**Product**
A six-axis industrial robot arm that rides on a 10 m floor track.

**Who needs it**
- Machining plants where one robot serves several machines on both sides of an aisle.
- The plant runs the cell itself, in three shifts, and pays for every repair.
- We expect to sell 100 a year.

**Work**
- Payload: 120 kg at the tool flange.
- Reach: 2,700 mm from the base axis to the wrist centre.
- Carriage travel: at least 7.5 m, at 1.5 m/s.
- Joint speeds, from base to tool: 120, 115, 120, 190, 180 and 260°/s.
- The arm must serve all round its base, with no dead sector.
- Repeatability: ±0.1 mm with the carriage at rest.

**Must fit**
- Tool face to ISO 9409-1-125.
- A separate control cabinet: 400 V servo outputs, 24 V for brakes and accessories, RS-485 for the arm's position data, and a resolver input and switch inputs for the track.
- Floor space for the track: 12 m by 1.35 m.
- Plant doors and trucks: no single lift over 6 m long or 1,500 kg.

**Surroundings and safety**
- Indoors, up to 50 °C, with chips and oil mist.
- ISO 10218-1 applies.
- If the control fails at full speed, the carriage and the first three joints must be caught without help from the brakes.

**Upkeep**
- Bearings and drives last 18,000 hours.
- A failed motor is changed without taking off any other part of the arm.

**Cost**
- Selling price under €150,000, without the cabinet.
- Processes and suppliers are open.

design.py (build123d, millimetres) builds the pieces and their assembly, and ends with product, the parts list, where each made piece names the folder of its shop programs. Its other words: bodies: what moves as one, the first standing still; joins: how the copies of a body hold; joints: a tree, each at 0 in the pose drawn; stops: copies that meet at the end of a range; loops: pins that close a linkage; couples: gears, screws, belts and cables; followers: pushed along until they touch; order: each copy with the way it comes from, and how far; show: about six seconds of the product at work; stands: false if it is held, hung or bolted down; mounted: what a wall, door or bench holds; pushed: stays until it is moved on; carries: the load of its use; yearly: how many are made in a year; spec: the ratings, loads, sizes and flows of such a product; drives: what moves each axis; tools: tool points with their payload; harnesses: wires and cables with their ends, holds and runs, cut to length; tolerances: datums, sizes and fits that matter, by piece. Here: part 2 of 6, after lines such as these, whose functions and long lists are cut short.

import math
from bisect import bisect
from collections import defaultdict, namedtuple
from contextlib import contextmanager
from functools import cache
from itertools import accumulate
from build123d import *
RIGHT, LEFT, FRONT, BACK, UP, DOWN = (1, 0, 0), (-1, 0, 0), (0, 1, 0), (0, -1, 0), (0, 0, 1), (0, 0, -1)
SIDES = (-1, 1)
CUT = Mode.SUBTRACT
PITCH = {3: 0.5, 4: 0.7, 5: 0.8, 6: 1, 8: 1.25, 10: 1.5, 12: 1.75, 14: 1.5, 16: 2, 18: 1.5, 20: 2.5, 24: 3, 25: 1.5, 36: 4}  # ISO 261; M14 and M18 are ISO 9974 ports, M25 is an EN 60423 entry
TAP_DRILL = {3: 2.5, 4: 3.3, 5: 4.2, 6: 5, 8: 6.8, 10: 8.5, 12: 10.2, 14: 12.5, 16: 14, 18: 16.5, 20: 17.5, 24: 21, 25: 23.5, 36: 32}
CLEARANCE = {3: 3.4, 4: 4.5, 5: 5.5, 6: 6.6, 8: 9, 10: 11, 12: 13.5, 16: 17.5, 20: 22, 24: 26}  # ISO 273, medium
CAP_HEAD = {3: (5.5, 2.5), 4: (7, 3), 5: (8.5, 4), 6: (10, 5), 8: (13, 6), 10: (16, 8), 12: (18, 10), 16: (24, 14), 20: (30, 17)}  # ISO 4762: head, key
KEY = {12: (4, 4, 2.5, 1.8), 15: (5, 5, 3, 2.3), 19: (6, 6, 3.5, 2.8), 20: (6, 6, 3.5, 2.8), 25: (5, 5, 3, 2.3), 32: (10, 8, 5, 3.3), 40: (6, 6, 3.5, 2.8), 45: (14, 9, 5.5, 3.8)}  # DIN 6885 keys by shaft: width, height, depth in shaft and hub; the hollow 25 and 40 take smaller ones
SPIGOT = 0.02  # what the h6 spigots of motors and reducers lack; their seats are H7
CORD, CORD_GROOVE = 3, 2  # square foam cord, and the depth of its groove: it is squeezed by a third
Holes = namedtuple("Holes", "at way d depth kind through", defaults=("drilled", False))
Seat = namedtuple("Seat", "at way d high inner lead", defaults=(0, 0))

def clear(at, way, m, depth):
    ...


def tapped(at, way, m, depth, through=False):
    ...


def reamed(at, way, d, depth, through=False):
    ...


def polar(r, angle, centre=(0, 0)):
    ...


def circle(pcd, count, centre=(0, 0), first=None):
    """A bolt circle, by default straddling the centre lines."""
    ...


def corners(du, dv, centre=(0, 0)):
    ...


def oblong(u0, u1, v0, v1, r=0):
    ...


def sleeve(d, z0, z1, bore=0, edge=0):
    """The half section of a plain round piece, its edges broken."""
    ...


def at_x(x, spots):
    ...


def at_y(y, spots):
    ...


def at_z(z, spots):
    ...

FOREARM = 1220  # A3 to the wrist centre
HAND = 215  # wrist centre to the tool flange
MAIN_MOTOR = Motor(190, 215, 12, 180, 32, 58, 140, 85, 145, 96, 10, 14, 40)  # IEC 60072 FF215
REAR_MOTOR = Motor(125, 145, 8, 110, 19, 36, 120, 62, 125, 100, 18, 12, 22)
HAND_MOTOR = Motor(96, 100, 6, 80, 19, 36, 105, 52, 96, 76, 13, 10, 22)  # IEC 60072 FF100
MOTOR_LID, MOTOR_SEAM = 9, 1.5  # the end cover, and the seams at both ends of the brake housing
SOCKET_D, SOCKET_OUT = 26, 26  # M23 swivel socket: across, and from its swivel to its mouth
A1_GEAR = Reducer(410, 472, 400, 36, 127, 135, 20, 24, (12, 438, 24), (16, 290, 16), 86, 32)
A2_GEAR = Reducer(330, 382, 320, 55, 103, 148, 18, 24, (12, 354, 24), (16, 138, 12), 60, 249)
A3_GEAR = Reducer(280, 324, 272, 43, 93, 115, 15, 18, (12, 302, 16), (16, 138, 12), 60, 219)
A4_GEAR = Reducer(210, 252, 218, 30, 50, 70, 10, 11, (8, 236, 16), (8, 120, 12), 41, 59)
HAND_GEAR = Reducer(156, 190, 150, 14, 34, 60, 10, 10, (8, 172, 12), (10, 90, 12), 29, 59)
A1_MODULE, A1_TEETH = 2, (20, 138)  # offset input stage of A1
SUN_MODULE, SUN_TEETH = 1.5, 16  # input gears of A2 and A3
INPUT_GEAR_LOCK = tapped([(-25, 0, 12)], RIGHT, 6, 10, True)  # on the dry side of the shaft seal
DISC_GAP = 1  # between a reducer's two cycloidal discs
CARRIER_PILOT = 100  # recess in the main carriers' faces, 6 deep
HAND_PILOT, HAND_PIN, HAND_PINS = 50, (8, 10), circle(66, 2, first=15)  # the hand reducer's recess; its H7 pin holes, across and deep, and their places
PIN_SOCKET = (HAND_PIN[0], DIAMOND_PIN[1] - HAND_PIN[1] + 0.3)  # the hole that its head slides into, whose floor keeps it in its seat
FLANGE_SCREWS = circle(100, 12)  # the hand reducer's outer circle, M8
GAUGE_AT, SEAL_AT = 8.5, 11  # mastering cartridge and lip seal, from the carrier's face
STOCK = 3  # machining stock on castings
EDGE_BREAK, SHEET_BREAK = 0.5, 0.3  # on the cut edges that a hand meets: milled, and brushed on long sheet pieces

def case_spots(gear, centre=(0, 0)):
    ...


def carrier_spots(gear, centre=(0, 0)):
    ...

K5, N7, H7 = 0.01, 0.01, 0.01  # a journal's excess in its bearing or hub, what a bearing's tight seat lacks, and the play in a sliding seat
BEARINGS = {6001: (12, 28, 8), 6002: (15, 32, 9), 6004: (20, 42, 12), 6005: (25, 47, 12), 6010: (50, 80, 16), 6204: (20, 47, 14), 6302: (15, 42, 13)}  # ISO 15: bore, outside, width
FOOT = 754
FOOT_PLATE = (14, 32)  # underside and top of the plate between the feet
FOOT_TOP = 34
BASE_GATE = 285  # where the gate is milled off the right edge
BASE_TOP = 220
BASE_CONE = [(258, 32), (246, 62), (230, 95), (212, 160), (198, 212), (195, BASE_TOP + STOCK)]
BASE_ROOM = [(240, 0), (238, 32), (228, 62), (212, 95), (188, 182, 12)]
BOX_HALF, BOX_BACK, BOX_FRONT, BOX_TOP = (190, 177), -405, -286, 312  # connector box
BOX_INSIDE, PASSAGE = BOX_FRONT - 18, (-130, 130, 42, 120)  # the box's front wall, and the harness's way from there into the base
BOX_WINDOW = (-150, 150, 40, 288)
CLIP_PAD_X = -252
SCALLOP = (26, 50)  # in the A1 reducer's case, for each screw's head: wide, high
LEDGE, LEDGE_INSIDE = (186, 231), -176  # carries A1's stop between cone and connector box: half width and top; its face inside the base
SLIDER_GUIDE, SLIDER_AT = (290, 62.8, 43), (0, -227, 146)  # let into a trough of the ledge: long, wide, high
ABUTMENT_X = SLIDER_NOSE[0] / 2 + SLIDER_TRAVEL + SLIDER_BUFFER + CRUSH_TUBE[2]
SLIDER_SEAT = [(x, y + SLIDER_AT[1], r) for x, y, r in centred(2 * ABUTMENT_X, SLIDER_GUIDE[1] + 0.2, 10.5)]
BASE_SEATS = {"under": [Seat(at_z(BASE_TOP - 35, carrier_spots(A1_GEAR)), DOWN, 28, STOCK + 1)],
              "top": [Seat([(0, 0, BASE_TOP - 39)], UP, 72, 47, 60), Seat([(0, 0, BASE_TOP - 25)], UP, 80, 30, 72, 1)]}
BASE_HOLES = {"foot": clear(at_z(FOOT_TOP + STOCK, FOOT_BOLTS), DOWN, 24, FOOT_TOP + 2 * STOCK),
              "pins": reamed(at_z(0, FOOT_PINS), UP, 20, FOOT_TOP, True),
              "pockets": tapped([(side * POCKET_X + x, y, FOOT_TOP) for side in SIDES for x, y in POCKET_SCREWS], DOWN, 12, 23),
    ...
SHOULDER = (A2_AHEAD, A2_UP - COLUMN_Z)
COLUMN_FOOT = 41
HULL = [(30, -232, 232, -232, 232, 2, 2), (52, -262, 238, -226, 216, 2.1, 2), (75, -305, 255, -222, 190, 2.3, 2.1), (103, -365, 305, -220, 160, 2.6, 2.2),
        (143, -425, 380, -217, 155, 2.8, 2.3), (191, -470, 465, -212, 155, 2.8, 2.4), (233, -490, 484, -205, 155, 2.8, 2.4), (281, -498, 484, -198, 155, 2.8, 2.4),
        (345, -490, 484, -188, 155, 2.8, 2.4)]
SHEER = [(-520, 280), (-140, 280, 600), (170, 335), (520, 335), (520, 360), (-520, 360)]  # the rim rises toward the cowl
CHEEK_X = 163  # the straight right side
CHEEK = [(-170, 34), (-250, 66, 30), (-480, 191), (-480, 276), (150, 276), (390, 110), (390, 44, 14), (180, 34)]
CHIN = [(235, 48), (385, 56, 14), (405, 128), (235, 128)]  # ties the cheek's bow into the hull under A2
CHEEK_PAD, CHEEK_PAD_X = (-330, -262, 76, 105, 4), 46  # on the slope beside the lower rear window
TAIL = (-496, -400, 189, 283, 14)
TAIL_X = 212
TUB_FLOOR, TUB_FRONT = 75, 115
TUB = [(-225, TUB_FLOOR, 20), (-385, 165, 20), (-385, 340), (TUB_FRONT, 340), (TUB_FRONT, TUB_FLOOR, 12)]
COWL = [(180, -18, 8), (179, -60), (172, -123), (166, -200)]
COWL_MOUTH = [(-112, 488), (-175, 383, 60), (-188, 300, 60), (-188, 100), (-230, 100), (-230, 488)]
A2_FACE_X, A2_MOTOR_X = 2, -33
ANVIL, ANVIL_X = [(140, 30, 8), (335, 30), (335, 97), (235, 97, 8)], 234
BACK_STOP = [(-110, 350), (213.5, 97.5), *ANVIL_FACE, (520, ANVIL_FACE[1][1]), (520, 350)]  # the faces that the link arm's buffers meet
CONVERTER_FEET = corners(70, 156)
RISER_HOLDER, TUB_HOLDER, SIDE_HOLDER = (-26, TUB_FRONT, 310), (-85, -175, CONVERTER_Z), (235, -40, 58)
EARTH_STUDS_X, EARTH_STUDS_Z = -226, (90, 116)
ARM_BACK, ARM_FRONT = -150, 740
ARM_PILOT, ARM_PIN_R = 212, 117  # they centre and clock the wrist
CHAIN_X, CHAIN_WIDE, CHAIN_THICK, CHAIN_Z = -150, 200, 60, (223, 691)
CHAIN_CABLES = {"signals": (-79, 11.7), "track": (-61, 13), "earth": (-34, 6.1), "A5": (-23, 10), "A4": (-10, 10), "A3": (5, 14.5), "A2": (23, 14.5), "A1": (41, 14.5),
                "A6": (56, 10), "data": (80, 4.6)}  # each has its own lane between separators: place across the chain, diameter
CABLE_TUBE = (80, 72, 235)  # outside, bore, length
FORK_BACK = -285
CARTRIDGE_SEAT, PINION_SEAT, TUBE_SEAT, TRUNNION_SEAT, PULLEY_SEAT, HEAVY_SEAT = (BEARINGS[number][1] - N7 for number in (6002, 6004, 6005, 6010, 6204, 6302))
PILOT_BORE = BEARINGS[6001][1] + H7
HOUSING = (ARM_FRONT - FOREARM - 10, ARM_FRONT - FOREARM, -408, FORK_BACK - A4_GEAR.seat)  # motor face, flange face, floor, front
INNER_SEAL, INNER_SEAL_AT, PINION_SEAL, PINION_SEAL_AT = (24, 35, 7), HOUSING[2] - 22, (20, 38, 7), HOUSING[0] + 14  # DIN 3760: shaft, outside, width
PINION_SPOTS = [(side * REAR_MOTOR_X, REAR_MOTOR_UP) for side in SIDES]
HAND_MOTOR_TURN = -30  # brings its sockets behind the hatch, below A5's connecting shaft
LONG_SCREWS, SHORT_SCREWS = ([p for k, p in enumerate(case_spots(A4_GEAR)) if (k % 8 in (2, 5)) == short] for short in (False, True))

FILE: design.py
HOUSING_SEATS = {"front": [Seat(at_z(HOUSING[2] - 12, PINION_SPOTS), UP, PINION_SEAT, 12, 35)],
                 "back": [Seat(at_z(HOUSING[0] + 12, PINION_SPOTS), DOWN, PINION_SEAT, 12, 35, 0.5), Seat(at_z(PINION_SEAL_AT + PINION_SEAL[2], PINION_SPOTS), DOWN, PINION_SEAL[1], 9, 35, 0.5)]}
HOUSING_HOLES = {"pinions": Holes(at_z(HOUSING[0], PINION_SPOTS), UP, 35, HOUSING[2] - HOUSING[0], through=True),
                 "long screws": clear(at_z(HOUSING[3], LONG_SCREWS), DOWN, 10, HOUSING[3] - HOUSING[1]),
                 "pin": reamed([(ARM_PIN_R, 0, HOUSING[1])], UP, *PIN_SOCKET),
                 "short screws": tapped(at_z(HOUSING[3], SHORT_SCREWS), DOWN, 8, 18),
                 "motor": tapped(at_z(HOUSING[0], circle(HAND_MOTOR.pcd, 4, first=45 + HAND_MOTOR_TURN)), UP, 6, 13),
                 "oil in": tapped([(A4_GEAR.flange / 2, 0, -382)], LEFT, 14, 18, True),
                 "oil out": tapped([(-A4_GEAR.flange / 2, 0, -382)], RIGHT, 14, 18, True)}
WHEEL_WIDE, WHEEL_AT, WHEEL_BORES = 20, {"A4": -380, "A5": -404}, {"A4": 40, "A5": 25}
WHEEL_GRIP = 0.025  # the wheels' ground bores are so much under size
CIRCLIP_GROOVE = (19, 1.3)  # DIN 471
JAW_HUB, JAW_GAP, SPIDER, JAWS = (40, 25), 16, (20, 12), 3  # jaw coupling size 19: hub across and long; between the hubs; the spider's core and width; jaws a hub
JAW_LOCK = tapped([(-JAW_HUB[0] / 2, 0, 12)], RIGHT, 5, 11, True)
PINION_END = HOUSING[0] - 3 - JAW_HUB[1]
PINION_KEY, STUB_KEY = (19, PINION_END + 2, 20), (19, 3, 20)
COUPLING = (32, 52)
COUPLING_SECTION = sleeve(COUPLING[0], 0, COUPLING[1], 19.04, 1)  # A6's inner shaft floats in it on assembly paste
COUPLING_HOLES = tapped([(-COUPLING[0] / 2, 0, 15)], RIGHT, 5, 7, True)
MOTOR_END = ARM_BACK - FOREARM + REAR_MOTOR.reach
HUB_ENDS = (MOTOR_END + JAW_GAP + JAW_HUB[1], PINION_END - JAW_GAP - JAW_HUB[1])  # shoulders of the stubs that are pressed and welded into a connecting shaft, and then ground in line
SHAFT_TUBE, SHAFT_SOCKET, STUB = (35, 31), 24, (32, 28)  # EN 10305 tube: on its spiders it whirls at 7,000 rpm, and runs at 4,980 at most
STUB_STEPS = [(STUB[0], -STUB[1], 0), (19 + K5, 0, JAW_HUB[1])]
SHAFT_ENDS = [end - side * (STUB[1] - SHAFT_SOCKET) for end, side in zip(HUB_ENDS, SIDES)]
SHAFT_MOUTH = [(SHAFT_TUBE[1] / 2, SHAFT_SOCKET), (STUB[0] / 2 - 0.01, SHAFT_SOCKET), (STUB[0] / 2 - 0.01, 0.4), (STUB[0] / 2 + 0.4, 0), (SHAFT_TUBE[0] / 2, 0)]
SHAFT_SECTION = [(r, SHAFT_ENDS[0] + z) for r, z in SHAFT_MOUTH[-2:]] + [(r, SHAFT_ENDS[1] - z) for r, z in reversed(SHAFT_MOUTH)] + [(r, SHAFT_ENDS[0] + z) for r, z in SHAFT_MOUTH[:-2]]
NECK = -200  # where the shafts' bevel gears meet
NECK_RING = (90, FORK_BACK - 6, -258)
NECK_SECTION = [(21, NECK_RING[1]), (44, NECK_RING[1]), (44.98, NECK_RING[1] + 1), (44.98, NECK_RING[2] - 1), (44, NECK_RING[2]), (24, NECK_RING[2]), (TUBE_SEAT / 2, NECK_RING[2] - 0.5),
                (TUBE_SEAT / 2, NECK_RING[2] - 12), (21, NECK_RING[2] - 12)]
THRUST = (20, 35, 4)  # ISO 3031 needle cage AXK 2035 between two washers AS 2035: bore, outside, high
Bevel = namedtuple("Bevel", "module teeth face back front hub collar")  # back and front of the hub from the apex; wall and length of the collar at its back
BIG_BEVEL, SMALL_BEVEL = Bevel(2.5, 30, 12, 58, 38, 34, (2.5, 1)), Bevel(2, 22, 9, 38, 16, THRUST[1], (3.98, THRUST[2]))
TUBE_ENDS, TUBE_BORE = (HOUSING[2] - 12, NECK - BIG_BEVEL.front - 1), 16
TUBE_KEYS = (WHEEL_AT["A5"] + 2, TUBE_ENDS[1] - 18)
TUBE_STEPS = [(24.98, TUBE_ENDS[0], HOUSING[2] + 2), (25 + K5, HOUSING[2] + 2, WHEEL_AT["A5"] + WHEEL_WIDE), (28, WHEEL_AT["A5"] + WHEEL_WIDE, NECK_RING[2] - 12), (25 + K5, NECK_RING[2] - 12, TUBE_ENDS[1])]
INNER_STEPS = [(19 + K5, HOUSING[0] + HAND_MOTOR.reach + 1, INNER_SEAL_AT - 2), (INNER_SEAL[0], INNER_SEAL_AT - 2, TUBE_ENDS[0] - 1.5), (14, TUBE_ENDS[0] - 1.5, NECK - SMALL_BEVEL.back),
               (12 + K5, NECK - SMALL_BEVEL.back, -144)]
INNER_KEYS = (INNER_STEPS[0][1] + 2, NECK - SMALL_BEVEL.back + 2)
CARTRIDGE = (50, 58, 112)  # across, from, to its flange
SHIM = 0.5  # under each cartridge's flange; its thickness sets the mitre gears' backlash
CARTRIDGE_SEAL, CARTRIDGE_SEAL_AT, A5_SEAL, A5_SEAL_AT = (15, 30, 7), 101, (26, 37, 7), 105  # DIN 3760: shaft, outside, width; the dry face
CARTRIDGE_BEARINGS, A5_BEARINGS = {6002: 58, 6302: 103}, {6302: 58, 6204: 112}  # the inner and the outer one, and where each begins
A5_COLLAR, A5_HUB = CARTRIDGE[1] + BEARINGS[6302][2], (A5_BEARINGS[6204] + BEARINGS[6204][2], 146)
CARTRIDGE_OUTSIDE = [(24, 58), (24.99, 59), (24.99, CARTRIDGE[2] + SHIM), (38, CARTRIDGE[2] + SHIM), (38, 115.5), (37.5, 116)]
CARTRIDGE_SECTION = [(16.5, 58), *CARTRIDGE_OUTSIDE, (21.5, 116), (HEAVY_SEAT / 2, 115.5), (HEAVY_SEAT / 2, CARTRIDGE_BEARINGS[6302]), (18, CARTRIDGE_BEARINGS[6302]), (18, 102), (CARTRIDGE_SEAL[1] / 2, 102),
                     (CARTRIDGE_SEAL[1] / 2, CARTRIDGE_SEAL_AT - CARTRIDGE_SEAL[2]), (14, CARTRIDGE_SEAL_AT - CARTRIDGE_SEAL[2]), (14, 67), (CARTRIDGE_SEAT / 2, 67), (CARTRIDGE_SEAT / 2, 58.5)]
A5_BOSS = [(27.5, A5_HUB[0] - 0.5), (27, A5_HUB[0]), (24, A5_HUB[0]), (PULLEY_SEAT / 2, A5_HUB[0] - 0.5), (PULLEY_SEAT / 2, A5_BEARINGS[6204]), (20.5, A5_BEARINGS[6204]), (20.5, 111)]  # carries a bearing into a pulley's recess
A5_CARTRIDGE_SECTION = [(21.5, 58), *CARTRIDGE_OUTSIDE, (A5_BOSS[0][0], 116), *A5_BOSS, (A5_SEAL[1] / 2, A5_BOSS[-1][1]), (A5_SEAL[1] / 2, A5_SEAL_AT - A5_SEAL[2]), (17, A5_SEAL_AT - A5_SEAL[2]),
                        (17, A5_COLLAR), (HEAVY_SEAT / 2, A5_COLLAR), (HEAVY_SEAT / 2, 58.5)]
CARTRIDGE_SCREWS = circle(64, 4)
CARTRIDGE_HOLES = clear(at_z(116, CARTRIDGE_SCREWS), DOWN, 4, 4)
BELT_PITCH, BELT_WIDE, PULLEY_ENDS, PULLEY_TEETH = 5, 20, (123, 148), {"A5": (48, 48), "A6": (21, 48)}  # ISO 13050, H5M
PULLEY_BORES = {"A5": 20, "A6": 15}
BELT_TEETH, BELT_BACK, BELT_ROOT = {"A5": 130, "A6": 116}, 1.17, 0.57  # back and root from the pitch line
ROLLER, ROLLER_THROW, ROLLER_AT = (36, 24), 3, {"A5": 25.9, "A6": 24}  # tension roller: across and bore, its eccentric, its distance from the pulleys' centre line
ROLLER_SCREW = 132  # where the head of its screw bears
SHAFT_END = PULLEY_ENDS[1] - 5  # in the pulley's recess, under the end washer
SHAFT_END_HOLE = tapped([(0, 0, SHAFT_END)], DOWN, 6, 10)
BEVEL_STEPS = [(12 + K5, SMALL_BEVEL.front, SMALL_BEVEL.back), (19, SMALL_BEVEL.back, CARTRIDGE[1]), (15 + K5, CARTRIDGE[1], SHAFT_END)]
PULLEY_HUB, LONG_KEY = 116, 25  # A5's rated 19 N m put 63 MPa on such a key
GEAR_NOSE = 30  # the A5 cross shaft and its gear's hub end so far from the apex
GEAR_END_HOLE = tapped([(0, 0, GEAR_NOSE)], UP, 6, 10)
A5_JOURNAL = [(20 + K5, A5_BEARINGS[6204], A5_HUB[1]), (CIRCLIP_GROOVE[0], A5_HUB[1], A5_HUB[1] + CIRCLIP_GROOVE[1]), (20 + K5, A5_HUB[1] + CIRCLIP_GROOVE[1], A5_HUB[1] + 3)]
PULLEY_STEPS = [(15 + K5, GEAR_NOSE, A5_COLLAR), (21, A5_COLLAR, A5_COLLAR + 2), (A5_SEAL[0], A5_COLLAR + 2, A5_BEARINGS[6204]), *A5_JOURNAL]
FORK_GAP, FORK_SIDE, FORK_PAD = 100, 150, 98
INPUT_STEPS = [(15 + K5, 60, FORK_PAD - 2), (A5_SEAL[0], FORK_PAD - 2, A5_BEARINGS[6204]), *A5_JOURNAL]
PAD_D, NECK_BARREL = 116, 120
# The pilot flange centres the A5 reducer in the fork, carries its input's seal and bearing, and spreads the screws' load on the aluminium
PILOT_FLANGE = [(A5_SEAL[1] / 2 + 0.5, FORK_PAD - 5), (HAND_PILOT / 2 - 1, FORK_PAD - 5), (HAND_PILOT / 2 - 0.01, FORK_PAD - 4), (HAND_PILOT / 2 - 0.01, 109), (53.5, 109), (53.5, CARTRIDGE[2]),
                (A5_BOSS[0][0], CARTRIDGE[2]), *A5_BOSS, (17, A5_BOSS[-1][1]), (17, A5_SEAL_AT), (A5_SEAL[1] / 2, A5_SEAL_AT), (A5_SEAL[1] / 2, FORK_PAD - 4)]
PILOT_FLANGE_HOLES = clear(at_z(CARTRIDGE[2], carrier_spots(HAND_GEAR)), DOWN, 10, 3)
FORK_RADII = [(0, 64, 62, 92), (FORK_GAP, 63, 61, 85), (FORK_SIDE + STOCK, 59, 58, 68)]  # from the middle: neck, waist and hub
FORK_BOSS = [(75, FORK_BACK), (75, -264, 20), (58, NECK)]
BELT_POCKET, COVER_RADII, COVER_T = (45, 54), (59, 57, 68), 4
SEAL_LINE = [r + 2.5 for r in BELT_POCKET]  # along the middle of its groove
COVER_SCREWS = [polar(r, side * a, (y, 0)) for side in SIDES for r, a, y in ((62, 35, 0), (62, 95, 0), (53, 88, NECK), (53, 148, NECK))]
FORK_SEATS = {"back": [Seat([(0, FORK_BACK, 0)], BACK, 156, STOCK + 3, 76), Seat([(0, NECK - 18, 0)], BACK, 82, NECK - 18 - FORK_BACK, 76), Seat([(0, NECK_RING[2], 0)], BACK, NECK_RING[0], NECK_RING[2] - FORK_BACK, 82, 1)],
              "left": [Seat([(-50, NECK, 0)], LEFT, CARTRIDGE[0], CARTRIDGE[2] - 50, 44, 0.5), Seat([(3 - CARTRIDGE[2], 0, 0)], LEFT, 107.6, 3), Seat([(6 - FORK_PAD, 0, 0)], LEFT, HAND_PILOT, 17, 0, 0.5)],
              "right": [Seat([(50, NECK, 0)], RIGHT, CARTRIDGE[0], CARTRIDGE[2] - 50, 44, 0.5), Seat([(FORK_GAP - 8, 0, 0)], RIGHT, CARTRIDGE[0], 20, 0, 0.5)]}
PILOT_SEAT, PILOT_RELIEF = Seat([(0, NECK + 57, 0)], BACK, PILOT_BORE, 14), Seat([(0, NECK + 59, 0)], BACK, 24, 2)  # only the outer ring meets the floor
PILOT_BOSS = [(22, NECK + 50), (16, NECK + 66)]  # round the pilot bearing; the A5 buffers pass it on their way to the neck
FORK_HOLES = {"A4 gear": tapped(at_y(FORK_BACK, carrier_spots(A4_GEAR)), FRONT, 8, 22),
              "A5 gear": clear(at_x(3 - CARTRIDGE[2], carrier_spots(HAND_GEAR)), RIGHT, 10, CARTRIDGE[2] - 3 - FORK_PAD),
              "A5 pin": reamed(at_x(3 - CARTRIDGE[2], HAND_PINS[:1]), RIGHT, HAND_PIN[0], CARTRIDGE[2] - 3 - FORK_PAD, True),
              **{f"{axis} roller": tapped([(side * CARTRIDGE[2], NECK / 2 + ROLLER_THROW, -side * ROLLER_AT[axis])], (-side, 0, 0), 6, CARTRIDGE[2] - FORK_GAP, True) for axis, side in zip(ROLLER_AT, SIDES)},
              "oil": tapped([(0, NECK, 65)], DOWN, 14, 19, True),
              "left cartridge": tapped([(-CARTRIDGE[2], NECK + y, z) for y, z in CARTRIDGE_SCREWS], RIGHT, 4, 9),
              "right cartridge": tapped([(CARTRIDGE[2], NECK + y, z) for y, z in CARTRIDGE_SCREWS], LEFT, 4, 9),
              "trunnion": tapped(at_x(CARTRIDGE[2], CARTRIDGE_SCREWS), LEFT, 4, CARTRIDGE[2] - FORK_GAP, True),
              "left cover": tapped(at_x(-FORK_SIDE, COVER_SCREWS), RIGHT, 5, 13),
              "right cover": tapped(at_x(FORK_SIDE, COVER_SCREWS), LEFT, 5, 13)}
FLANGE_BACK = 192
HEAD_R, HEAD_SIDES, HEAD_FRONT = 104, (HAND_GEAR.seat - FORK_PAD, 97), FLANGE_BACK - HAND_GEAR.seat
HEAD_BUFFER, HEAD_BUFFER_AT = (40, 15), (117, 86)  # they meet the neck of the fork at 126.5 degrees
HEAD_SEATS = {"left": [Seat([(HEAD_SIDES[0], 0, 0)], LEFT, 212, 36), Seat([(HEAD_SIDES[0] + 29, 0, 0)], LEFT, HAND_GEAR.pilot, 29, 0, 1)],
              "right": [Seat([(HEAD_SIDES[1], 0, 0)], RIGHT, 200, STOCK + 3), Seat([(HEAD_SIDES[1] - 31, 0, 0)], RIGHT, 73, 31), Seat([(HEAD_SIDES[1] - 24, 0, 0)], RIGHT, TRUNNION_SEAT, 24, 73, 0.5)],
              "front": [Seat([(0, HEAD_FRONT, 0)], FRONT, 196, STOCK + 3), Seat([(0, HEAD_FRONT - 29, 0)], FRONT, HAND_GEAR.pilot, 29, 0, 1), Seat([(0, CARTRIDGE[2], 0)], FRONT, 84, 17),
                        Seat([(0, CARTRIDGE[1] - 2, 0)], FRONT, CARTRIDGE[0], 56, 0, 0.5)]}
HEAD_HOLES = {"A5 gear": tapped(at_x(HEAD_SIDES[0], case_spots(HAND_GEAR)), RIGHT, 8, 18),
              "A6 gear": tapped(at_y(HEAD_FRONT, case_spots(HAND_GEAR)), BACK, 8, 18),
              "cartridge": tapped(at_y(CARTRIDGE[2], CARTRIDGE_SCREWS), BACK, 4, 9),
              "oil ways": Holes(at_y(HEAD_FRONT - 29, [(20, side * 50) for side in SIDES]), BACK, 8, 29, through=True),
              **{name: tapped([(0, HEAD_BUFFER_AT[0], side * HEAD_BUFFER_AT[1])], (0, 0, -side), 8, 14) for name, side in zip(("lower buffer", "upper buffer"), SIDES)},
              "oil": tapped([(20, 0, HEAD_R + 2)], DOWN, 14, 27, True),
              "gear way": Holes([(0, CARTRIDGE[1] - 2, 0)], BACK, 48, 10, through=True)}
TOOL_FLANGE = [(0, FLANGE_BACK), (58.02, FLANGE_BACK), (58.02, FLANGE_BACK - 2), (79, FLANGE_BACK - 2), (80, FLANGE_BACK - 1), (80, HAND - 1), (79, HAND), (40.5, HAND), (40, HAND - 0.5), (40, HAND - 8), (0, HAND - 8)]  # ISO 9409-1-125, with its 80 H7 bore
TOOL_SPOTS = circle(125, 12, first=90)
TOOL_SEATS = [Seat(at_z(HAND - 9, FLANGE_SCREWS), UP, 14, 9, 0, EDGE_BREAK), Seat(at_z(HAND - 1, TOOL_SPOTS), UP, 10, 1, 0, EDGE_BREAK)]  # counterbores, and the mouths of the tool's holes
TOOL_PIN = reamed([(HAND_PINS[0][0], -HAND_PINS[0][1], FLANGE_BACK)], UP, *HAND_PIN)  # clocks the flange on the carrier; blind, so that the pin is captive
TOOL_HOLES = [tapped(at_z(HAND, TOOL_SPOTS[1:]), DOWN, 10, 15), reamed(at_z(HAND, TOOL_SPOTS[:1]), DOWN, 10, 10), clear(at_z(HAND, FLANGE_SCREWS), DOWN, 8, HAND - FLANGE_BACK), TOOL_PIN]


# Covers, holders and the resolver converter
COVER_SHEET = 4
POWER_SOCKET_AT, DATA_SOCKET_AT = (CHAIN_X + CHAIN_CABLES["A2"][0], 108), (-62, 262)  # the motor cables drop into a side-entry hood in a quarter bend
POWER_SOCKET, POWER_SOCKET_SCREWS = (43, 140, 28, 35, 112), corners(32, 130)  # size 24B: flange, height, cut-out
POWER_SOCKET_HOLES = tapped([(POWER_SOCKET_AT[0] + x, POWER_SOCKET_AT[1] + y, COVER_SHEET) for x, y in POWER_SOCKET_SCREWS], DOWN, 4, COVER_SHEET, True)
CONDUIT, THIN_CONDUIT = 34.8, 21.8  # outside: NW 26 and NW 16
LEADS, HAND_LEADS = 12, 9  # the bundles of the two rear motors, and of the hand motor
ELBOW_LOOP = 740  # free conduit at A3
CONDUIT_Y, CONDUIT_Z = -375, SIDE_HOLDER[2]
BRACKET_T, BRACKET_BEND, BRACKET_BACK = 5, 6, -410
BRACKET_LINE = [(BRACKET_BACK + BRACKET_T / 2, 73), (BRACKET_BACK + BRACKET_T / 2, -BRACKET_T / 2), (-243, -BRACKET_T / 2)]
BRACKET_PLAN = [(-150, BRACKET_BACK), (195, BRACKET_BACK), (195, -394), (225, -394, 6), (225, -350, 10), (95, -243, 8), (-95, -243, 8), (-150, -350, 10)]
BRACKET_FACE = [(-150, -BRACKET_T), (225, -BRACKET_T), (225, 41), (190, 41), (190, 73, 4), (27, 73, 4), (27, 41), (-150, 41, 4)]
BRACKET_SLOT = oblong(114, 183, 18, 28, 3)  # kept clear of the bend
BRACKET_HOLES = tapped([(x, CONDUIT_Y, 0) for x in (14, 208)], DOWN, 8, BRACKET_T, True)
CONVERTER, CONVERTER_ROOMS = (88, 172, 26), [(74, 140, 12), (74, 116, 22)]
CONVERTER_SEAL = (81, 147, 10.5)  # along the middle of its groove
BOARD = (70, 136, 1.6)
BOARD_SCREWS = corners(56, 126)
BOARD_SOCKETS = {"data": (24, 42), "A1": (24, 14), "A2": (-24, 42), "A3": (24, -14), "A4": (-24, -14), "A5": (24, -42), "A6": (-24, -42)}
CONVERTER_HOLES = {"feet": clear(at_z(0, CONVERTER_FEET), UP, 5, CONVERTER[2]),
                   "board": tapped(at_z(CONVERTER_ROOMS[0][2], BOARD_SCREWS), UP, 3, 8),
                   "sockets": Holes(at_z(CONVERTER_ROOMS[1][2], BOARD_SOCKETS.values()), UP, 12.2, 4, through=True)}
M12_MOUTH = 22  # IEC 61076-2-101 socket, from its shoulder


def along_x(y=0, z=0):
    return Plane((0, y, z), x_dir=FRONT, z_dir=RIGHT)


def along_y(x=0, z=0):
    return Plane((x, 0, z), x_dir=UP, z_dir=FRONT)


def outline(points, plane=Plane.XY):
    """A sketch through corners (u, v) or (u, v, radius)."""
    with BuildSketch(plane) as sketch:
        with BuildLine():
            Polyline(*[p[:2] for p in points], close=True)
        make_face()
        for p in points:
            if len(p) > 2 and p[2]:
                fillet(sketch.vertices().sort_by_distance((p[0], p[1], 0))[0], p[2])
    return sketch.sketch


def prism(points, z0, z1, plane=Plane.XY, mode=Mode.ADD, taper=0):
    """Extrudes an outline from z0 to z1 along the plane's normal."""
    face, way = outline(points, plane.offset(z0)).face(), plane.z_dir * math.copysign(1, z1 - z0)
    extrude(face if face.normal_at().dot(way) > 0 else -face, amount=abs(z1 - z0), taper=taper, mode=mode)


def block(x0, x1, y0, y1, z0, z1, r=0, mode=Mode.ADD):
    prism(oblong(x0, x1, y0, y1, r), z0, z1, mode=mode)


def turned(profile, plane=Plane.XY, mode=Mode.ADD):
    """Revolves a half section (radius, z) about the plane's normal."""
    revolve(outline(profile, Plane(plane.origin, x_dir=plane.x_dir, z_dir=-plane.y_dir)), Axis(plane.origin, plane.z_dir), mode=mode)


def disc(d, z0, z1, plane=Plane.XY, mode=Mode.ADD, bore=0, edge=0):
    turned(sleeve(d, z0, z1, bore, edge), plane, mode)


def studs(spots, d, z0, z1, plane=Plane.XY, mode=Mode.ADD):
    """A pattern of round bosses or plain holes."""
    with BuildSketch(plane.offset(z0)) as sketch:
        with Locations(*spots):
            Circle(d / 2)
    extrude(sketch.sketch, amount=z1 - z0, mode=mode)


def hexagon(flats, z0, z1, plane=Plane.XY, mode=Mode.ADD):
    prism(circle(flats / math.cos(math.pi / 6), 6, first=0), z0, z1, plane, mode)


def pilot_hole(h):
    """Diameter and full depth of the drill that a hole begins with."""
    if h.kind == "tapped":
        return TAP_DRILL[h.d], h.depth + (0 if h.through else 3 * PITCH[h.d])
    if h.kind == "reamed":
        return h.d - 0.2, h.depth + (0 if h.through else 1)
    return h.d, h.depth


def drill(*patterns):
    """Cuts hole patterns; blind holes end in the drill's point."""
    tools = []
    for h in patterns:
        d, deep = pilot_hole(h)
        point = [(d / 2, deep), (0, deep + 0.3 * d)]
        floor = [(h.d / 2, h.depth), (0, h.depth)] if h.through else point if h.kind == "drilled" else [(h.d / 2, h.depth), (d / 2, h.depth), *point]
        with BuildPart() as tool:
            turned([(0, 0), (h.d / 2, 0), *floor])
        tools += [Plane(p, z_dir=h.way).location * tool.part for p in h.at]
    add(tools, mode=CUT)


def mill(*seats):
    """Cuts round faces and seats."""
    for s in seats:
        r = s.d / 2
        with BuildPart() as tool:
            turned([(0, 0), (r, 0), *([(r, s.high - s.lead), (r + s.lead, s.high)] if s.lead else [(r, s.high)]), (0, s.high)])
        add([Plane(p, z_dir=s.way).location * tool.part for p in s.at], mode=CUT)


def key_shape(d, z0, z1, mode=Mode.ADD):
    """A round-ended key on the +x side of a shaft, or its seat."""
    wide, high, deep, _ = KEY[d]
    with BuildSketch(Plane.YZ.offset(d / 2 - deep)) as sketch:
        with Locations((0, (z0 + z1) / 2)):
            SlotOverall(z1 - z0, wide, rotation=90)
    extrude(sketch.sketch, amount=high, mode=mode)


def keyway(d, z0, z1):
    """The keyway on the +x side of a hub's bore."""
    wide, _, _, deep = KEY[d]
    block(0, d / 2 + deep, -wide / 2, wide / 2, z0, z1, mode=CUT)


def section(x, y0, y1, z0, z1, n, mid, slope):
    """A rounded outline across X: y0 to y1 wide at the parting mid, z0 to z1 high; n is how full it is (above, below)."""
    y, half, edges = (y0 + y1) / 2, (y1 - y0) / 2, []
    for high, power in zip((z1 - mid, z0 - mid), n):
        lean = min(slope * abs(high), 0.6 * half)
        turns = [k * math.pi / 400 for k in range(401)]
        rise = [abs(math.sin(t)) ** (2 / power) if 0 < k < 400 else 0 for k, t in enumerate(turns)]
        fine = [Vector(x, y + (half - lean * r) * math.copysign(abs(math.cos(t)) ** (2 / power), math.cos(t)), mid + high * r) for t, r in zip(turns, rise)]
        run = [0, *accumulate((b - a).length for a, b in zip(fine, fine[1:]))]
        spots = [(bisect(run, s := run[-1] * k / 12) - 1, s) for k in range(1, 12)]
        points = [fine[0], *(fine[i] + (fine[i + 1] - fine[i]) * ((s - run[i]) / (run[i + 1] - run[i])) for i, s in spots), fine[-1]]
        ways = [Vector(0, -lean, way * high).normalized() * (run[-1] / 12) for way in (1, -1)]
        edges.append(Edge.make_spline(points, ways, parameters=list(range(13)), scale=False))
    return Wire(edges)


def even(rows):
    """Rows at even steps, on curves that pass through the given ones and never overshoot them."""
    steps = [math.hypot(b[0] - a[0], max(abs(v - u) for u, v in zip(a[1:5], b[1:5]))) for a, b in zip(rows, rows[1:])]
    rates = [[(v - u) / h for u, v in zip(a, b)] for a, b, h in zip(rows, rows[1:], steps)]
    slopes = [rates[0], *([2 * p * q / (p + q) if p * q > 0 else 0 for p, q in zip(a, b)] for a, b in zip(rates, rates[1:])), rates[-1]]
    out, count = [], min(max(round(sum(steps) / 30), 14), 40)
    for i in range(count):
        s, k = i * sum(steps) / (count - 1), 0
        while k < len(steps) - 1 and s > steps[k]:
            s, k = s - steps[k], k + 1
        t, h = s / steps[k], steps[k]
        out.append([(1 + 2 * t) * (1 - t) ** 2 * a + t * (1 - t) ** 2 * h * p + t * t * (3 - 2 * t) * b + t * t * (t - 1) * h * q for a, b, p, q in zip(rows[k], rows[k + 1], slopes[k], slopes[k + 1])])
    return out


def body(rows, plane, mid=0, wall=0, draft=1.5):
    """A smooth solid along the plane's X through rows (x, y0, y1, z0, z1, n above, n below); with wall, the room inside it."""
    def near(k):
        return rows[max(k - 1, 0)], rows[min(k + 1, len(rows) - 1)]

    def steep(k, i):
        a, b = near(k)
        return math.hypot(1, (b[i] - a[i]) / (b[0] - a[0]))

    rows = [(r[0], *(r[i] + wall * steep(k, i) * (1 if i % 2 else -1) for i in range(1, 5)), *r[5:]) for k, r in enumerate(rows)]
    rows = even(rows)
    leans = [math.tan(math.radians(draft)) * min(max(steep(k, 1), steep(k, 2)), 4) for k in range(len(rows))]
    return Solid.make_loft([plane * section(*r[:5], r[5:], mid, lean) for r, lean in zip(rows, leans)])


UPRIGHT = Plane((0, 0, 0), x_dir=UP, z_dir=RIGHT)  # rows: height, front and back (counted backward), left, right
LEVEL = Plane((0, 0, 0), x_dir=FRONT, z_dir=RIGHT)  # rows: distance ahead, bottom, top, left, right
SEEN_FROM_BACK = Plane.XZ  # outlines in x and z; its normal points backward


def spur_outline(module, count, backlash=0.1, helix=0):
    """Involute teeth, 20 degrees, one tooth on +x."""
    slant = math.cos(math.radians(helix))
    r, pressure = module * count / 2 / slant, math.atan(math.tan(math.radians(20)) / slant)
    base, root, tip = r * math.cos(pressure), r - 1.25 * module, r + module
    foot = max(base, root)

    def half(radius):
        roll = math.acos(base / max(radius, base))
        return math.degrees((math.pi * module / slant / 2 - backlash) / (2 * r) + math.tan(pressure) - pressure - math.tan(roll) + roll)

    edges = []
    for k in range(count):
        a = 360 * k / count
        for side in SIDES:
            edges.append(Edge.make_three_point_arc(*[polar(q, a + side * half(q)) for q in (foot, (foot + tip) / 2, tip)]))
            if foot > root:
                edges.append(Edge.make_line(polar(root, a + side * half(root)), polar(foot, a + side * half(foot))))
        edges.append(Edge.make_three_point_arc(*[polar(tip, a + side * half(tip)) for side in (-1, 0, 1)]))
        edges.append(Edge.make_line(polar(root, a + half(root)), polar(root, a + 360 / count - half(root))))
    face = Face(Wire(edges))
    return face if face.normal_at().Z > 0 else -face


def mesh_phase(count, mate_count, x, y):
    """The turn that brings a gear into mesh at x, y from a mate whose first tooth lies on +x."""
    angle = math.degrees(math.atan2(y, x))
    return (angle + 180 + (angle * mate_count + 180) / count) % (360 / count)


def make_cap_screw(m, length):
    head, key = CAP_HEAD[m]
    with BuildPart() as screw:
        turned([(0, -length), (m / 2 - 0.5, -length), (m / 2, 0.5 - length), (m / 2, 0), (head / 2, 0), (head / 2, 0.9 * m), (0.44 * head, m), (0, m)])
        hexagon(key, 0.45 * m, m, mode=CUT)
    return screw.part


def make_button_screw(m, length):
    with BuildPart() as screw:
        turned([(0, -length), (m / 2 - 0.5, -length), (m / 2, 0.5 - length), (m / 2, 0), (0.875 * m, 0), (0.875 * m, 0.08 * m), (0.7 * m, 0.4 * m, 0.6 * m), (0.36 * m, 0.55 * m), (0, 0.55 * m)])
        hexagon(round(0.62 * m), 0.2 * m, m, mode=CUT)
    return screw.part


def make_set_screw(m, length):
    with BuildPart() as screw:
        disc(m, -length, 0, edge=0.12 * m)
        hexagon(m / 2, -0.6 * m, 0, mode=CUT)
    return screw.part

def make_hex_bolt(m, length, flats, high):
    with BuildPart() as bolt:
        hexagon(flats, 0, high)
        disc(flats * 1.16, 0, high, mode=Mode.INTERSECT, edge=0.07 * flats)
        turned([(0, -length), (m / 2 - 0.6, -length), (m / 2, 0.6 - length), (m / 2, 0), (0, 0)])
    return bolt.part


def make_nut(m, flats, high):
    with BuildPart() as nut:
        hexagon(flats, 0, high)
        disc(flats * 1.16, 0, high, mode=Mode.INTERSECT, edge=min(0.07 * flats, high / 4))
        disc(m, 0, high, mode=CUT)
    return nut.part


def make_ring(d, length, bore=0, edge=0.5):
    with BuildPart() as ring:
        disc(d, 0, length, bore=bore, edge=edge)
    return ring.part


def make_key(wide, long):
    with BuildPart() as key:
        with BuildSketch():
            SlotOverall(long, wide)
        extrude(amount=wide)
        chamfer(key.edges().filter_by(Plane.XY), 0.2 if wide == 4 else 0.3)
    return key.part


def make_bearing_ring(number, inner):
    bore, outside, wide = BEARINGS[number]
    split, race = (bore + share * (outside - bore) for share in (0.3, 0.75))
    with BuildPart() as ring:
        if inner:
            disc(split, 0, wide, bore=bore, edge=0.3)
            disc(race, 0.25 * wide, 0.75 * wide, bore=bore)  # the row of balls
        else:
            disc(outside, 0, wide, bore=split + 0.1, edge=0.3)
            disc(race + 0.1, 0.25 * wide - 0.05, 0.75 * wide + 0.05, mode=CUT)
            for z in (0, wide - 0.3):  # the seals lie below the faces
                disc(outside - 0.25 * (outside - bore), z, z + 0.3, mode=CUT)
    return ring.part


def make_lip_seal(shaft, outside, wide):
    r, h = shaft / 2, (outside - shaft) / 2
    with BuildPart() as seal:
        turned([(r + a * h, b * wide) for a, b in ((0.16, 0), (0.93, 0), (1.01, 0.1), (1.01, 0.9), (0.93, 1), (0.72, 1), (0.72, 0.28), (0.26, 0.28), (0.26, 0.95), (0.16, 0.95), (0, 0.74), (0, 0.68), (0.15, 0.28))])
    return seal.part


def make_cup_seal(inside, outside, high):
    r, w = inside / 2, (outside - inside) / 2
    with BuildPart() as seal:
        turned([(r + a * w, b * high) for a, b in ((0.5, 0.55), (0.3, 1), (0.08, 1), (-0.08, 0.9), (-0.08, 0.5), (0.05, 0), (0.95, 0), (1.08, 0.5), (1.08, 0.9), (0.92, 1), (0.7, 1))])  # the lips press by 0.4
    return seal.part


def make_o_ring(bore, cord):
    with BuildPart() as ring:
        Torus((bore + cord) / 2, cord / 2)
    return ring.part


def make_circlip():
    with BuildPart() as clip:  # DIN 471, 20 x 1.2
        studs([(0, 0.5)], 23.2, 0, 1.2)
        block(-5.8, 5.8, -13, -6, 0, 1.2, 1.5)
        disc(CIRCLIP_GROOVE[0], 0, 1.2, mode=CUT)
        block(-1.8, 1.8, -14, 0, 0, 1.2, mode=CUT)
        studs([(-3.8, -10.9), (3.8, -10.9)], 2, 0, 1.2, mode=CUT)
    return clip.part


def make_taper_plug():
    with BuildPart() as plug:  # DIN 906, M14 x 1.5
        disc(14, -10, 0, edge=0.9)
        hexagon(7, -5, 0, mode=CUT)
    return plug.part


def make_seal_cord(ring):
    with BuildPart() as cord:
        extrude(ring, amount=CORD, dir=UP)
    return cord.part


def make_plug(m, thread, head, high, key):
    """Blanking plug, breather, filling valve or rupture disc: a head on a short thread."""
    with BuildPart() as plug:
        disc(m, -thread, 0)
        disc(head, 0, high, edge=0.6)
        hexagon(key, high - 4, high, mode=CUT)
    return plug.part


def make_gauge_cartridge(reach):
    """Its spring holds the pin just clear of the carrier, until the probe is screwed on in place of the cap."""
    with BuildPart() as cartridge:
        turned([(0, 0.5 - reach), (1.25, 2 - reach), (1.25, 5 - reach), (2.3, 5 - reach), (2.3, -6), (3, -6), (3, 0), (0, 0)])
        disc(10, 0, 10, edge=0.6)
        hexagon(4, 6, 10, mode=CUT)
    return cartridge.part


def motor_notch(m):
    return m.pcd / 2 / math.sqrt(2) - CAP_HEAD[m.screw][0] / 2 - 2


def motor_bore(m):
    return round(min(m.flange - 18, 2.5 * motor_notch(m)))


def fluted(half, notch, r):
    """A square with its corners cut back for the screws."""
    quarter = [(half, notch, 2), (notch, notch, r), (notch, half, 2)]
    return [(c * x - s * y, s * x + c * y, q) for c, s in ((1, 0), (0, 1), (-1, 0), (0, -1)) for x, y, q in quarter]


def make_motor_housing(m):
    half, rear, end, bore = m.flange / 2, m.rear / 2, -m.stator - m.brake, motor_bore(m)
    notch = min(motor_notch(m), 0.72 * rear)
    with BuildPart() as housing:
        block(-half, half, -half, half, -m.plate, 0, 0.12 * m.flange)
        disc(m.pilot - SPIGOT, -1, 3.5, edge=0.6)
        prism(fluted(half - 1, motor_notch(m), m.screw * 0.8), -m.stator, -m.plate)
        prism(fluted(rear - MOTOR_SEAM, notch - MOTOR_SEAM, m.screw * 0.8), end, -m.stator)
        for low, high in ((end, end + MOTOR_LID), (end + MOTOR_LID + MOTOR_SEAM, -m.stator - MOTOR_SEAM)):  # end cover and brake housing
            prism(fluted(rear, notch, m.screw * 0.8), low, high)
        turned([(0, end), (m.cap / 2, end), (m.cap / 2, end - 0.4 * m.tail), (0.375 * m.cap, end - m.tail), (0, end - m.tail)])
        studs(circle(m.cap + 9 + (m.rear - m.cap) / 4, 4, first=0 if m is HAND_MOTOR else 45), 5, end - 3, end + 1)  # heads of the tie screws
        with PolarLocations(half - 1, 4), Locations(*[(0, k * motor_notch(m) * 0.4, -(m.stator + m.plate) / 2) for k in (-2, -1, 1, 2)]):  # cooling grooves
            Box(5, 4, m.stator - m.plate - 20, mode=CUT)
        if m is MAIN_MOTOR:
            prism(oblong(-11, 11, -m.stator - 48, -m.stator - 10, 6), rear - 2, rear, SEEN_FROM_BACK, CUT)  # recess of the rating plate
        studs(circle(m.pcd, 4), CLEARANCE[m.screw], -m.plate, 0, mode=CUT)
        r = m.shaft / 2 + 3.03
        turned([(0, 4), (r, 4), (r, -m.plate - 4), (bore / 2, -m.plate - 4), (bore / 2, 8 - m.stator), (r, 8 - m.stator), (r, -m.stator - 8), (0.36 * m.rear, -m.stator - 8),
                (0.36 * m.rear, end + 20), (26, end + 20), (26, end), (0, end)], mode=CUT)
    return housing.part


def make_motor_winding(m):
    r, z0, z1 = motor_bore(m) / 2, 10 - m.stator, -m.plate - 6
    with BuildPart() as winding:
        turned([(0.66 * r, z0), (0.92 * r, z0), (0.92 * r, z0 + 14), (r, z0 + 14), (r, z1 - 14), (0.92 * r, z1 - 14), (0.92 * r, z1), (0.66 * r, z1), (0.66 * r, z1 - 14),
                (0.6 * r, z1 - 14), (0.6 * r, z0 + 14), (0.66 * r, z0 + 14)])
    return winding.part


def make_motor_rotor(m):
    with BuildPart() as rotor:
        disc(m.shaft + K5, 0, m.reach, edge=1)
        disc(m.shaft + 6, 21 - m.stator - m.brake, 5)
        disc(16, 2 - m.stator - m.brake, 0)
        disc(0.6 * motor_bore(m) - 2, 24 - m.stator, -m.plate - 20)
        key_shape(m.shaft, 9, m.reach - 4)
    return rotor.part


def make_motor_brake(m):
    with BuildPart() as brake:
        disc(0.72 * m.rear, 24 - m.stator - m.brake, -m.stator - 8, bore=m.shaft + 6.4)
        disc(m.rear, -m.stator - 18, -m.stator - 14, mode=CUT, bore=0.6 * m.rear)  # between the plates lies the friction disc
    return brake.part


def make_motor_resolver(m):
    with BuildPart() as resolver:
        disc(52, -m.stator - m.brake, 17 - m.stator - m.brake, bore=16.6, edge=0.5)  # size 21
    return resolver.part


def make_motor_socket(high):
    with BuildPart() as socket:
        block(-13, 13, -13, 13, 0, 4, 4)
        disc(22, 4, high)
        turned([(0, -13), (SOCKET_D / 2, -13, 8), (SOCKET_D / 2, 14), (11.5, 14), (11.5, SOCKET_OUT), (0, SOCKET_OUT)], along_x(0, high))
    return socket.part


def gear_inside(g):
    """Bore of the case, diameter of the carrier, and where its two main bearings begin."""
    bore = min(g.barrel, g.pilot) - 2 * round(0.6 * g.race + 1)
    return bore, bore - 2 * g.race, SEAL_AT + g.race / 2, g.length - g.wide - (20 if g.race > 10 else 2)


def sun_radius(g):
    return 64 if g is A1_GEAR else SUN_MODULE * (SUN_TEETH / 2 + 1)


def crank_circle(g):
    return gear_inside(g)[0] / 2 - 3 + sun_radius(g)


def gear_posts(g):
    """Where the carrier's posts or pins pass through the discs, and their diameter."""
    return (circle(crank_circle(g), 3), 50) if g.race > 10 else (carrier_spots(g), 15)


def gauge(g):
    """Where the mastering cartridge stands round the case, and how far its shoulder is from the carrier."""
    return {A2_GEAR: 45, A3_GEAR: 315, A4_GEAR: 0, HAND_GEAR: 90}.get(g, 37.5), 28 if g.race > 10 else 16


def mastering_hole(g):
    (bore, d, _, _), (angle, reach) = gear_inside(g), gauge(g)
    return tapped([(*polar(d / 2 + reach, angle), GAUGE_AT)], (*polar(-1, angle), 0), 6, reach - g.race + 0.5, True)


def vessel_hole(g):
    return tapped([(0, g.barrel / 2, 32)], BACK, 10, 9, True)


def drain_hole(g):
    x, y = polar(1, 127.5)
    return tapped([(x * g.flange / 2, y * g.flange / 2, g.back + 12)], (-x, -y, 0), 14, 16, True)


def case_ports(g):
    return [mastering_hole(g), *[drain_hole(g)] * (g is A1_GEAR), *[vessel_hole(g)] * (g is A2_GEAR)]


def carrier_holes(g):
    return [tapped(at_z(0, carrier_spots(g)), UP, g.carrier_screws[0], 23 if g.race > 10 else 19, True), *[tapped(at_z(0, FLANGE_SCREWS), UP, 8, 14, True)] * (g is HAND_GEAR)]


def make_reducer_case(g):
    (bore, _, first, second), spigot = gear_inside(g), (g.pilot - SPIGOT) / 2
    with BuildPart() as case:
        turned([(bore / 2, 3), (g.barrel / 2 - 1, 3), (g.barrel / 2, 4), (g.barrel / 2, g.back), (g.flange / 2 - 1, g.back), (g.flange / 2, g.back + 1), (g.flange / 2, g.seat - 1), (g.flange / 2 - 1, g.seat),
                (spigot, g.seat), (spigot, g.seat + 2), (g.pilot / 2 - 2.4, g.seat + 2), (g.pilot / 2 - 2.4, g.seat + 6), (spigot, g.seat + 6),
                (spigot, g.length - 1), (g.pilot / 2 - 1, g.length), (bore / 2, g.length), (bore / 2, second), ((bore - g.race) / 2, second),
                ((bore - g.race) / 2, first + g.wide), (bore / 2, first + g.wide)])
        studs(circle(bore - g.race, 30), g.race / 2, first + g.wide + 1, second - 1)  # pin ring
        studs(case_spots(g), CLEARANCE[g.case_screws[0]], g.back, g.seat, mode=CUT)
        if g is A1_GEAR:  # scallops for the screw heads
            with BuildSketch(Plane.XY.offset(g.back)) as scallops, PolarLocations(g.case_screws[1] / 2 + 15, g.case_screws[2]):
                SlotOverall(30 + SCALLOP[0], SCALLOP[0])
            extrude(scallops.sketch, amount=SCALLOP[1], mode=CUT)
        angle, reach = gauge(g)
        prism(oblong(bore / 2 - g.race + reach, g.barrel / 2 + 1, -9, 9), 0, GAUGE_AT + 5.5, Plane.XY.rotated((0, 0, angle)), CUT)  # seat of the mastering cartridge
        drill(*case_ports(g))
        for port in case_ports(g)[1:]:  # oil ways
            drill(Holes(port.at, port.way, port.d - 6, math.hypot(*port.at[0][:2]) - (bore - g.race) / 2 + 0.5, through=True))
    return case.part


def make_reducer_cover(g):
    with BuildPart() as cover:
        disc(g.pilot - 3, 0, 2, bore=(2 * sun_radius(g) if g.race > 10 else g.bore) + 0.2, edge=0.5)
        if g.race > 10:
            studs(circle(g.pilot - 90, 6), 50, 0, 2, mode=CUT)  # the oil passes to the link arm's plugs
    return cover.part


def make_reducer_carrier(g):
    _, d, first, second = gear_inside(g)
    end = second + g.wide
    with BuildPart() as carrier:
        disc(d, 0, first + g.wide, bore=g.bore, edge=0.6)
        studs(*gear_posts(g), first + g.wide, second)
        disc(d, second, end, bore=g.bore)
        if g.race > 10:
            studs(circle(crank_circle(g), 3, first=0), 30, first + g.wide - 3, end, mode=CUT)
            disc(CARRIER_PILOT, 0, 6, mode=CUT)
            disc(CARRIER_PILOT - 3, 6, 7.4, mode=CUT, bore=CARRIER_PILOT - 11)  # its O-ring is squeezed a fifth by the spigot
        if g is A4_GEAR:
            disc(NECK_RING[0], 0, 6, mode=CUT)
            studs(carrier_spots(g), CLEARANCE[8], 0, end, mode=CUT)
            studs(carrier_spots(g), 14, end - 8, end, mode=CUT)
        else:
            drill(*carrier_holes(g))
        if g is HAND_GEAR:
            disc(HAND_PILOT, 0, 6, mode=CUT)
            studs(HAND_PINS, PIN_SOCKET[0], 0, PIN_SOCKET[1], mode=CUT)
        prism([(d / 2 - 1.5, 0), (d / 2 + 0.5, -4), (d / 2 + 0.5, 4)], 3, SEAL_AT - 0.5, Plane.XY.rotated((0, 0, gauge(g)[0])), CUT)  # mastering notch
    return carrier.part


def make_reducer_disc(g):
    bore, _, first, second = gear_inside(g)
    thick, r = (second - first - g.wide - DISC_GAP) / 2, bore / 2 - 0.75 * g.race - 1.3
    spots, post = gear_posts(g)
    with BuildPart() as lobed:
        with BuildSketch():
            with BuildLine():  # one lobe fewer than the ring has pins
                Spline(*[polar(r - g.race / 6 * (k % 2), 180 * k / 29, (1, 0)) for k in range(58)], periodic=True)
            make_face()
        extrude(amount=thick)
        studs(spots, post + 4, 0, thick, mode=CUT)
        disc(g.bore + 8, 0, thick, mode=CUT)
        if g.race > 10:
            studs(circle(crank_circle(g), 3, first=0), 44, 0, thick, mode=CUT)
            studs(spots, 0.36 * crank_circle(g) + 14, 0, thick, mode=CUT)
    return lobed.part


def make_reducer_crank(g):
    _, _, first, second = gear_inside(g)
    with BuildPart() as crank:
        disc(30, first + g.wide - 3, g.length - 2)
        disc(44, first + g.wide + 0.5, second - 0.5)  # eccentrics in their needle cages
        disc(crank_circle(g) - 2 * sun_radius(g) - 0.6, g.length - 17, g.length - 2, edge=1)
    return crank.part


def make_input_gear(module, count, z0, z1):
    """From the motor's flange: a keyed sleeve, a shank and the teeth."""
    m, shank = MAIN_MOTOR, math.floor(module * (count / 2 - 1.25))  # as thick as the teeth's roots allow
    with BuildPart() as gear:
        turned([(m.shaft / 2, 5), (25, 5), (25, m.reach + 7), (23, m.reach + 12), (shank, m.reach + 12, 5), (shank, z0), (0, z0), (0, m.reach + 1), (m.shaft / 2, m.reach + 1)])
        extrude(Pos(0, 0, z0) * spur_outline(module, count), amount=z1 - z0)
        keyway(m.shaft, 5, m.reach)
        drill(INPUT_GEAR_LOCK)
    return gear.part


def make_centre_gear():
    g = A1_GEAR
    with BuildPart() as gear:
        extrude(Pos(0, 0, g.length + 6) * spur_outline(A1_MODULE, A1_TEETH[1]), amount=22)
        disc(2 * sun_radius(g), g.length - 19.95, g.length + 6)
        disc(100, g.length + 28, g.length + 38)
        disc(240, g.length + 16, g.length + 28, mode=CUT, bore=108)
        disc(CABLE_TUBE[0] + 3, 0, 2 * g.length, mode=CUT)
    return gear.part


def eccentrics(g):
    """The input shaft's two eccentrics with their rollers, between the carrier's plates."""
    _, _, first, second = gear_inside(g)
    disc(g.bore + 7.9, first + g.wide + 0.05, second - 0.05, bore=g.bore - 2)


def make_hollow_input():
    with BuildPart() as shaft:
        disc(40 + 2 * K5, 8, 96, bore=29, edge=0.5)
        disc(A4_GEAR.bore - 0.06, 8, 75, bore=32)
        eccentrics(A4_GEAR)
        key_shape(40, 77, 93)
    return shaft.part


def make_hand_input():
    with BuildPart() as shaft:
        disc(HAND_GEAR.bore - 0.06, 2, 70, bore=15)
        eccentrics(HAND_GEAR)
        keyway(15, 2, 72)
    return shaft.part


def spigot_face(face, d, plane):
    """Faces a boss for a reducer's carrier and leaves the spigot that centres it."""
    r = (CARRIER_PILOT - SPIGOT) / 2
    turned([(0, face + 5), (r - 1, face + 5), (r, face + 4), (r, face), (d / 2, face), (d / 2, face + 9), (0, face + 9)], plane, CUT)


def spigot_stock(face, plane):
    turned([(0, face), (CARRIER_PILOT / 2 + 4, face), (CARRIER_PILOT / 2 + STOCK, face + 5 + STOCK), (0, face + 5 + STOCK)], plane)


@cache
def base_skin():
    half, (under, top) = FOOT / 2, FOOT_PLATE
    quarter = [(305, 140, 80), (half, 205, 20), (half, half, 20), (205, half, 20), (140, 305, 80)]
    with BuildPart() as ledge:
        prism(oblong(-LEDGE[0], LEDGE[0], BOX_INSIDE - 10, -85, 10), top - 1, LEDGE[1], taper=2)
        turned([(0, BASE_TOP - 4), (A1_GEAR.barrel / 2 + 4, BASE_TOP - 4), (A1_GEAR.barrel / 2 + 5, LEDGE[1] + 1), (0, LEDGE[1] + 1)], mode=CUT)
    with BuildPart() as skin:
        prism([(c * x - s * y, s * x + c * y, r) for c, s in ((1, 0), (0, 1), (-1, 0), (0, -1)) for x, y, r in quarter], under, top, taper=2)
        for x, y in corners(606, 590):
            prism(oblong(x - 69, x + 69, y - 77, y + 77, 24), under, -STOCK, taper=35)
        for x, y in corners(622, 596):
            prism(oblong(x - 63, x + 63, y - 76, y + 76, 18), top, FOOT_TOP + STOCK, taper=5)
        turned([(0, top), *BASE_CONE, (0, BASE_CONE[-1][1])])
        spigot_stock(BASE_TOP, Plane.XY)
        for angle in (45, 135, 225, 315):  # legs to the feet
            turn = Plane.XY.rotated((0, 0, angle))
            loft([outline(oblong(150, 325, -20, 20, 13), turn.offset(top - 1)), outline(oblong(150, 200, -15, 15, 13), turn.offset(195))])
        add(ledge.part)
        prism(oblong(2 * STOCK - ABUTMENT_X, ABUTMENT_X - 2 * STOCK, BOX_INSIDE, SLIDER_SEAT[2][1] - 2 * STOCK, 10), SLIDER_AT[2] + STOCK, LEDGE[1] + 5, mode=CUT, taper=-2)  # trough of A1's stop
        loft([outline(oblong(-BOX_HALF[0], BOX_HALF[0], BOX_BACK, BOX_FRONT + 8, 8), Plane.XY.offset(under)), outline(oblong(-BOX_HALF[1], BOX_HALF[1], BOX_BACK, BOX_FRONT, 8), Plane.XY.offset(BOX_TOP))])
    return skin.part


@cache
def base_room():
    with BuildPart() as room:
        turned([(0, 0), *BASE_ROOM, (31, BASE_ROOM[-1][1]), (30, BASE_TOP + 12), (0, BASE_TOP + 12)])
        block(-200, 200, BOX_INSIDE, LEDGE_INSIDE, PASSAGE[3], BASE_TOP, mode=CUT)
        prism(oblong(*BOX_WINDOW, 20), -BOX_INSIDE, -BOX_BACK + 5, SEEN_FROM_BACK)
        prism(oblong(*PASSAGE, 20), 120, 5 - BOX_INSIDE, SEEN_FROM_BACK)
    return room.part


@cache
def base_casting():
    with BuildPart() as casting:
        add(base_skin())
        block(CLIP_PAD_X, -200, -16, 16, 40, 145, 5)
    return casting.part


def make_base_frame():
    with BuildPart() as base:
        add(base_casting())
        add(base_room(), mode=CUT)
        block(-400, 400, -400, 400, -10, 0, mode=CUT)
        for x, y in corners(622, 596):
            block(x - 63, x + 63, y - 76, y + 76, FOOT_TOP, FOOT_TOP + STOCK + 1, 18, CUT)
        block(FOOT / 2 - 1, FOOT, BASE_GATE - 33, BASE_GATE + 33, *FOOT_PLATE, 10, CUT)
        spigot_face(BASE_TOP, 400, Plane.XY)
        prism(SLIDER_SEAT, SLIDER_AT[2], LEDGE[1] + 1, mode=CUT)
        mill(*BASE_SEATS["under"], *BASE_SEATS["top"])
        drill(*BASE_HOLES.values())
    return base.part


@cache
def column_skin():
    axis, (y, z) = along_x(*SHOULDER), SHOULDER
    with BuildPart() as cowl:
        turned([(0, COWL[0][1]), *COWL, (0, COWL[-1][1])], axis)
        prism(COWL_MOUTH, -600, 0, SEEN_FROM_BACK, CUT)
    with BuildPart() as cheek:
        prism(CHEEK, -3, CHEEK_X, Plane.YZ, taper=1)
        fillet(cheek.faces().sort_by(Axis.X)[-1].edges(), 9)
    with BuildPart() as skin:
        add(body(HULL, UPRIGHT))
        prism(SHEER, -250, 250, Plane.YZ, CUT)
        turned([(0, -STOCK), (A1_GEAR.flange / 2, -STOCK), (A1_GEAR.flange / 2, COLUMN_FOOT - 2), (A1_GEAR.flange / 2 - 2, COLUMN_FOOT), (0, COLUMN_FOOT)])
        add(cowl.part)
        add(cheek.part)
        prism(ANVIL, -2, ANVIL_X, Plane.YZ, taper=1)
        prism(oblong(*CHEEK_PAD), -2, CHEEK_PAD_X, Plane.YZ, taper=1)
        prism(CHIN, 0, -36, Plane.YZ, taper=2)
        prism(oblong(*TAIL), -4, TAIL_X + STOCK, Plane.YZ, taper=1)
        prism([(TUB_FRONT - 5, z + 60), (TUB_FRONT - 5, z - 30), (y - 203, z - 30), (y - 203, z - 201, 170), (530, z - 201), (530, z + 60)], -12, 180, Plane.YZ, CUT)  # room of the A2 reducer
        block(140, 170, TUB[1][0], TUB_FRONT, CHEEK[3][1], 350, mode=CUT)
        prism(BACK_STOP, 103, ANVIL_X + 10, Plane.YZ, CUT)
        turned([(0, -20), (148, -20), (146, A2_FACE_X + STOCK), (0, A2_FACE_X + STOCK)], axis)
        spigot_stock(A2_FACE_X, axis)
        disc(32, 170, SIDE_HOLDER[0], along_x(*SIDE_HOLDER[1:]))
        studs([(0, z) for z in EARTH_STUDS_Z], 24, EARTH_STUDS_X, -205, Plane.YZ)
        prism([(-110, -195), (-90, -274, 16), (90, -274, 16), (110, -195)], -STOCK, 28)  # ear for the conduit bracket
        prism([(-247, -30, 8), (-247, -95, 8), (-152, -185, 8), (-140, -30)], 3, 29)  # pad for a range limiter
    return skin.part
